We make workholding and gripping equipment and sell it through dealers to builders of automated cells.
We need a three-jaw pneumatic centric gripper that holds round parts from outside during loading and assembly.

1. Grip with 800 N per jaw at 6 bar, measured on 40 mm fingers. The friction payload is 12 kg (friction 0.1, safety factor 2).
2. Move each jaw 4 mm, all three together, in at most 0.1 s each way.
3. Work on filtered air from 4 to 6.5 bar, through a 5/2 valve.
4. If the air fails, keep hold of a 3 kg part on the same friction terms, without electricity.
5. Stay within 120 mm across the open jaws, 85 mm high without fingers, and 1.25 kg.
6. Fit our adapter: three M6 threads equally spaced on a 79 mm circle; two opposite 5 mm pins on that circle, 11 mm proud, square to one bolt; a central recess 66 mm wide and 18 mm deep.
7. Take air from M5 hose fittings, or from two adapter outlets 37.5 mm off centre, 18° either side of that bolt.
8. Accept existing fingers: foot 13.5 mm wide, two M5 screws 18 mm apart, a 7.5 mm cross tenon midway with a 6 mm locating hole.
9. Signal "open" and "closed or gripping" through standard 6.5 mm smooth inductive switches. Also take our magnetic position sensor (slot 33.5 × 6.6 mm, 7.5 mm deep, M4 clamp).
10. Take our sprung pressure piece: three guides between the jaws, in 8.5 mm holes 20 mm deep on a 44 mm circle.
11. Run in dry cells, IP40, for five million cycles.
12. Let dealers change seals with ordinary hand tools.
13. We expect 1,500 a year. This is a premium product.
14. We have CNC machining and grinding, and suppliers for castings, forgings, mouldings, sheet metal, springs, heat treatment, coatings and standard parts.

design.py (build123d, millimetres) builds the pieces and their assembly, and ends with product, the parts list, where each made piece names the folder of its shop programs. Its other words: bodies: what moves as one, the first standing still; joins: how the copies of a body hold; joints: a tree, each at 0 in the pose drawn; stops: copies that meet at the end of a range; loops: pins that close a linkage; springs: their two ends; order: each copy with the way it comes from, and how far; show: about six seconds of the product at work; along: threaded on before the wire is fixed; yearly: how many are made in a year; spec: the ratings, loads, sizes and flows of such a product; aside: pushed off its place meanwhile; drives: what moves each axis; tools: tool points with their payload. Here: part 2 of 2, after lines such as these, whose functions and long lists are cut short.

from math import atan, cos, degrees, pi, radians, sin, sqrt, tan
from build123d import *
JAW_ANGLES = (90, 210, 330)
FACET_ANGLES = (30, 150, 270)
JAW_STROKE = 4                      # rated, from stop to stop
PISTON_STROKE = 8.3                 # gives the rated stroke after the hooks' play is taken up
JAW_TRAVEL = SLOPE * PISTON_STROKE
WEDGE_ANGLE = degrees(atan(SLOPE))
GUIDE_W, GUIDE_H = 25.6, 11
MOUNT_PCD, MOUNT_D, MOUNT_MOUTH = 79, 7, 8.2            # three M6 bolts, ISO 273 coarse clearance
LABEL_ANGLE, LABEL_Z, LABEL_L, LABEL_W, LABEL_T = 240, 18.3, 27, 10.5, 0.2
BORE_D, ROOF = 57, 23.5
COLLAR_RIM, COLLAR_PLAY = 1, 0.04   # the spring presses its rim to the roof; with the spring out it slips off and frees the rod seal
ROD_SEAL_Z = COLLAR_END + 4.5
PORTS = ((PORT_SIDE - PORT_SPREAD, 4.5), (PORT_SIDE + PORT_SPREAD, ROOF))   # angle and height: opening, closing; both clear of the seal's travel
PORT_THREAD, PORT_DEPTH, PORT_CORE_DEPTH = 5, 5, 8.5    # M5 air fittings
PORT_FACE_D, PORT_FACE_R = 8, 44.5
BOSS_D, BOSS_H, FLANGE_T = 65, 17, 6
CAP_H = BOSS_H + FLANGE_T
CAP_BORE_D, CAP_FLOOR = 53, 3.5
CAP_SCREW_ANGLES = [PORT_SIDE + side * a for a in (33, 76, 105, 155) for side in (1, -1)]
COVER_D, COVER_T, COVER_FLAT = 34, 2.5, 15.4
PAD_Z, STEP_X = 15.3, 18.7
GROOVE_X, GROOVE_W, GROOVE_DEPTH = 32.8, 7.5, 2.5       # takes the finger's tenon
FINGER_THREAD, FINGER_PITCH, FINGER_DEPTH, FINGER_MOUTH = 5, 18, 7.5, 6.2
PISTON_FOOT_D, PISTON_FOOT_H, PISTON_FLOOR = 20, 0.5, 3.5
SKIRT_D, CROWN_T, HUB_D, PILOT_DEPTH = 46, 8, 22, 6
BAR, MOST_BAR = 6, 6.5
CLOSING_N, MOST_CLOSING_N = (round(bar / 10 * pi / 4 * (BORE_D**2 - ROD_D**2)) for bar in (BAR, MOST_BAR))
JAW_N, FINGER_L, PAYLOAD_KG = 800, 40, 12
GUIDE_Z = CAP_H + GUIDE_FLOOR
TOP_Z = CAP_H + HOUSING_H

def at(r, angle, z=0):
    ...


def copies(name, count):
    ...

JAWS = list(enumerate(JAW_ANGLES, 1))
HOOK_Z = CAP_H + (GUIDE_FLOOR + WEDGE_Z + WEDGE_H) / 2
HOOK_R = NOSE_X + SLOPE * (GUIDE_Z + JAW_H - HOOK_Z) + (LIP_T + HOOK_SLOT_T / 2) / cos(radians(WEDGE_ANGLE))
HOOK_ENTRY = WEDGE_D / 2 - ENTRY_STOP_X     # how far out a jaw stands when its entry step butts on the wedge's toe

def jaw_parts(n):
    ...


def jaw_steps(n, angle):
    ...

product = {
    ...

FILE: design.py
    "joins": [
        *[[f"Finger pin-{n}", f"Base jaw-{n}", "press"] for n, _ in JAWS],
        ["Clocking pin-1", "Piston-1", "press"],
        *[[name, "Piston-1", "glue"] for name in copies("Magnet", 2)],
        ["Label-1", "Housing-1", "glue"],
    ],
    "joints": [
        {"name": "piston", "type": "slide", "on": "housing", "moves": "piston", "at": [0, 0, CAP_H + ROD_SEAL_Z], "axis": [0, 0, 1], "range": [0, PISTON_STROKE]},
        *[{"name": f"jaw {n}", "type": "slide", "on": "housing", "moves": f"jaw {n}", "at": at(GROOVE_X, a, GUIDE_Z + GUIDE_H / 2),
           "axis": at(1, a), "range": [0, JAW_TRAVEL]} for n, a in JAWS],
    ],
    "loops": [{"between": [f"jaw {n}", "piston"], "type": "slot", "at": at(HOOK_R, a, HOOK_Z), "axis": at(1, a + 90),
               "along": at(-sin(radians(WEDGE_ANGLE)), a, cos(radians(WEDGE_ANGLE)))} for n, a in JAWS],
    "stops": [
        {"joint": "piston", "at": 0, "between": ["Piston-1", "Cap-1"]},
        {"joint": "piston", "at": PISTON_STROKE, "between": ["Piston-1", "Collar-1"]},
    ],
    "springs": [{"copy": "Closing spring-1", "from": ["housing", [0, 0, CAP_H + ROOF - COLLAR_RIM]], "to": ["piston", [0, 0, CAP_FLOOR + PISTON_FLOOR]]}],
    "drives": [{"joint": "piston", "by": ["Housing-1", "Piston-1"], "rated": CLOSING_N, "peak": MOST_CLOSING_N, "speed": 160, "brake": False}],
    "tools": [{"on": "Base jaw-1", "at": at(GROOVE_X, JAW_ANGLES[0], GUIDE_Z + PAD_Z), "payload_kg": PAYLOAD_KG}],      # all three jaws share the payload
    "order": [
        {"put": ["Housing-1"]},
        *[step for n, a in JAWS for step in jaw_steps(n, a)],
        # The jaws are left half way out. One arm lowers the wedge, pin hole toward jaw 3, until its toes are just over the entry steps;
        # its rod is then 13 deep in the guide. The other pushes each jaw in until it butts on its toe. Pressed home, the wedge draws the jaws shut.
        {"put": ["Wedge-1"], "from": [0, 0, 1], "travel": 60, "aside": {name: at(HOOK_ENTRY, a) for n, a in JAWS for name in jaw_parts(n)}},
        {"put": ["Cover-1"], "from": [0, 0, 1], "travel": 15},
        {"put": copies("Cover screw", 3), "from": [0, 0, 1], "travel": 15},
        {"put": ["Rod seal-1"], "from": [0, 0, -1], "travel": 30},      # over the rod's end, into its open groove
        {"put": ["Collar-1"], "from": [0, 0, -1], "travel": 30},
        {"put": ["Closing spring-1"], "from": [0, 0, -1], "travel": 30},    # it goes in at its free length
        {"group": "piston", "steps": [
            {"put": ["Piston-1"]},
            {"put": ["Clocking pin-1"], "from": [0, 0, 1], "travel": 30},
            {"put": copies("Magnet", 2), "from": [0, 0, 1], "travel": 12},
            {"put": ["Piston seal-1"], "from": [0, 0, 1], "travel": 12},
            {"put": ["Centre seal-1"], "from": [0, 0, 1], "travel": 20},
        ]},
        # The nest holds the jaws shut, and with them the wedge down. The piston is laid on the slack spring, magnets toward the
        # sensor's slot, and the central screw draws it in: over the rod, onto the clocking pin's hole and through the bore's cone.
        {"put": ["@piston"], "from": [0, 0, -1], "travel": 40},
        {"put": ["Central screw-1"], "from": [0, 0, -1], "travel": 50},
        {"put": ["Gasket-1"], "from": [0, 0, -1], "travel": 30},
        {"put": ["Cap-1"], "from": [0, 0, -1], "travel": 30},
        {"put": copies("Cap screw", len(CAP_SCREW_ANGLES)), "from": [0, 0, -1], "travel": 40},
        {"put": copies("Feed plug", len(PORTS)), "from": [0, 0, -1], "travel": 30},
        *[{"put": [f"Facet plug-{n}"], "from": at(1, a), "travel": 25} for n, a in enumerate(FACET_ANGLES, 1)],
        {"put": ["Label-1"], "from": at(1, LABEL_ANGLE), "travel": 15},
    ],
    "show": [
        {"move": {"piston": PISTON_STROKE}, "seconds": 1},
        {"move": {"piston": PISTON_STROKE}, "seconds": 0.6},
        {"move": {"piston": 0}, "seconds": 1},
        {"move": {"piston": 0}, "seconds": 0.8},
        {"move": {"piston": PISTON_STROKE}, "seconds": 1},
        {"move": {"piston": PISTON_STROKE}, "seconds": 0.6},
        {"move": {"piston": 0}, "seconds": 1},
    ],
    "spec": {
        "size": [None, None, TOP_Z + COVER_T],
        "grams": 1100,
        "ip": 40,
        "work": [{"drive": "piston", "by": "fluid", "out": f"jaw {n}", "travel": JAW_STROKE, "newtons": JAW_N, "rated": CLOSING_N} for n, _ in JAWS],
        "loads": [
            {"in": "Housing-1", "bar": MOST_BAR},
            {"in": "Cap-1", "bar": MOST_BAR},
            *[{"on": f"Base jaw-{n}", "newtons": JAW_N, "way": at(1, a), "at": at(GROOVE_X, a, GUIDE_Z + PAD_Z + FINGER_L)} for n, a in JAWS],
        ],
        "flows": [{"of": "air", "bar": BAR, "in": at(PORT_FACE_R - 1, a, CAP_H + z), "out": at((SKIRT_D + CAP_BORE_D) / 4, a, room_z),
                   "open": {"piston": PISTON_STROKE / 2}, "bore": 2.5} for (a, z), room_z in zip(PORTS, (BOSS_H, CAP_H + ROOF - 2))],
        "mates": [["Housing-1", f"M{PORT_THREAD}"], ["Cap-1", f"PCD {MOUNT_PCD}"], ["Base jaw-1", f"M{FINGER_THREAD}"]],
    },
}
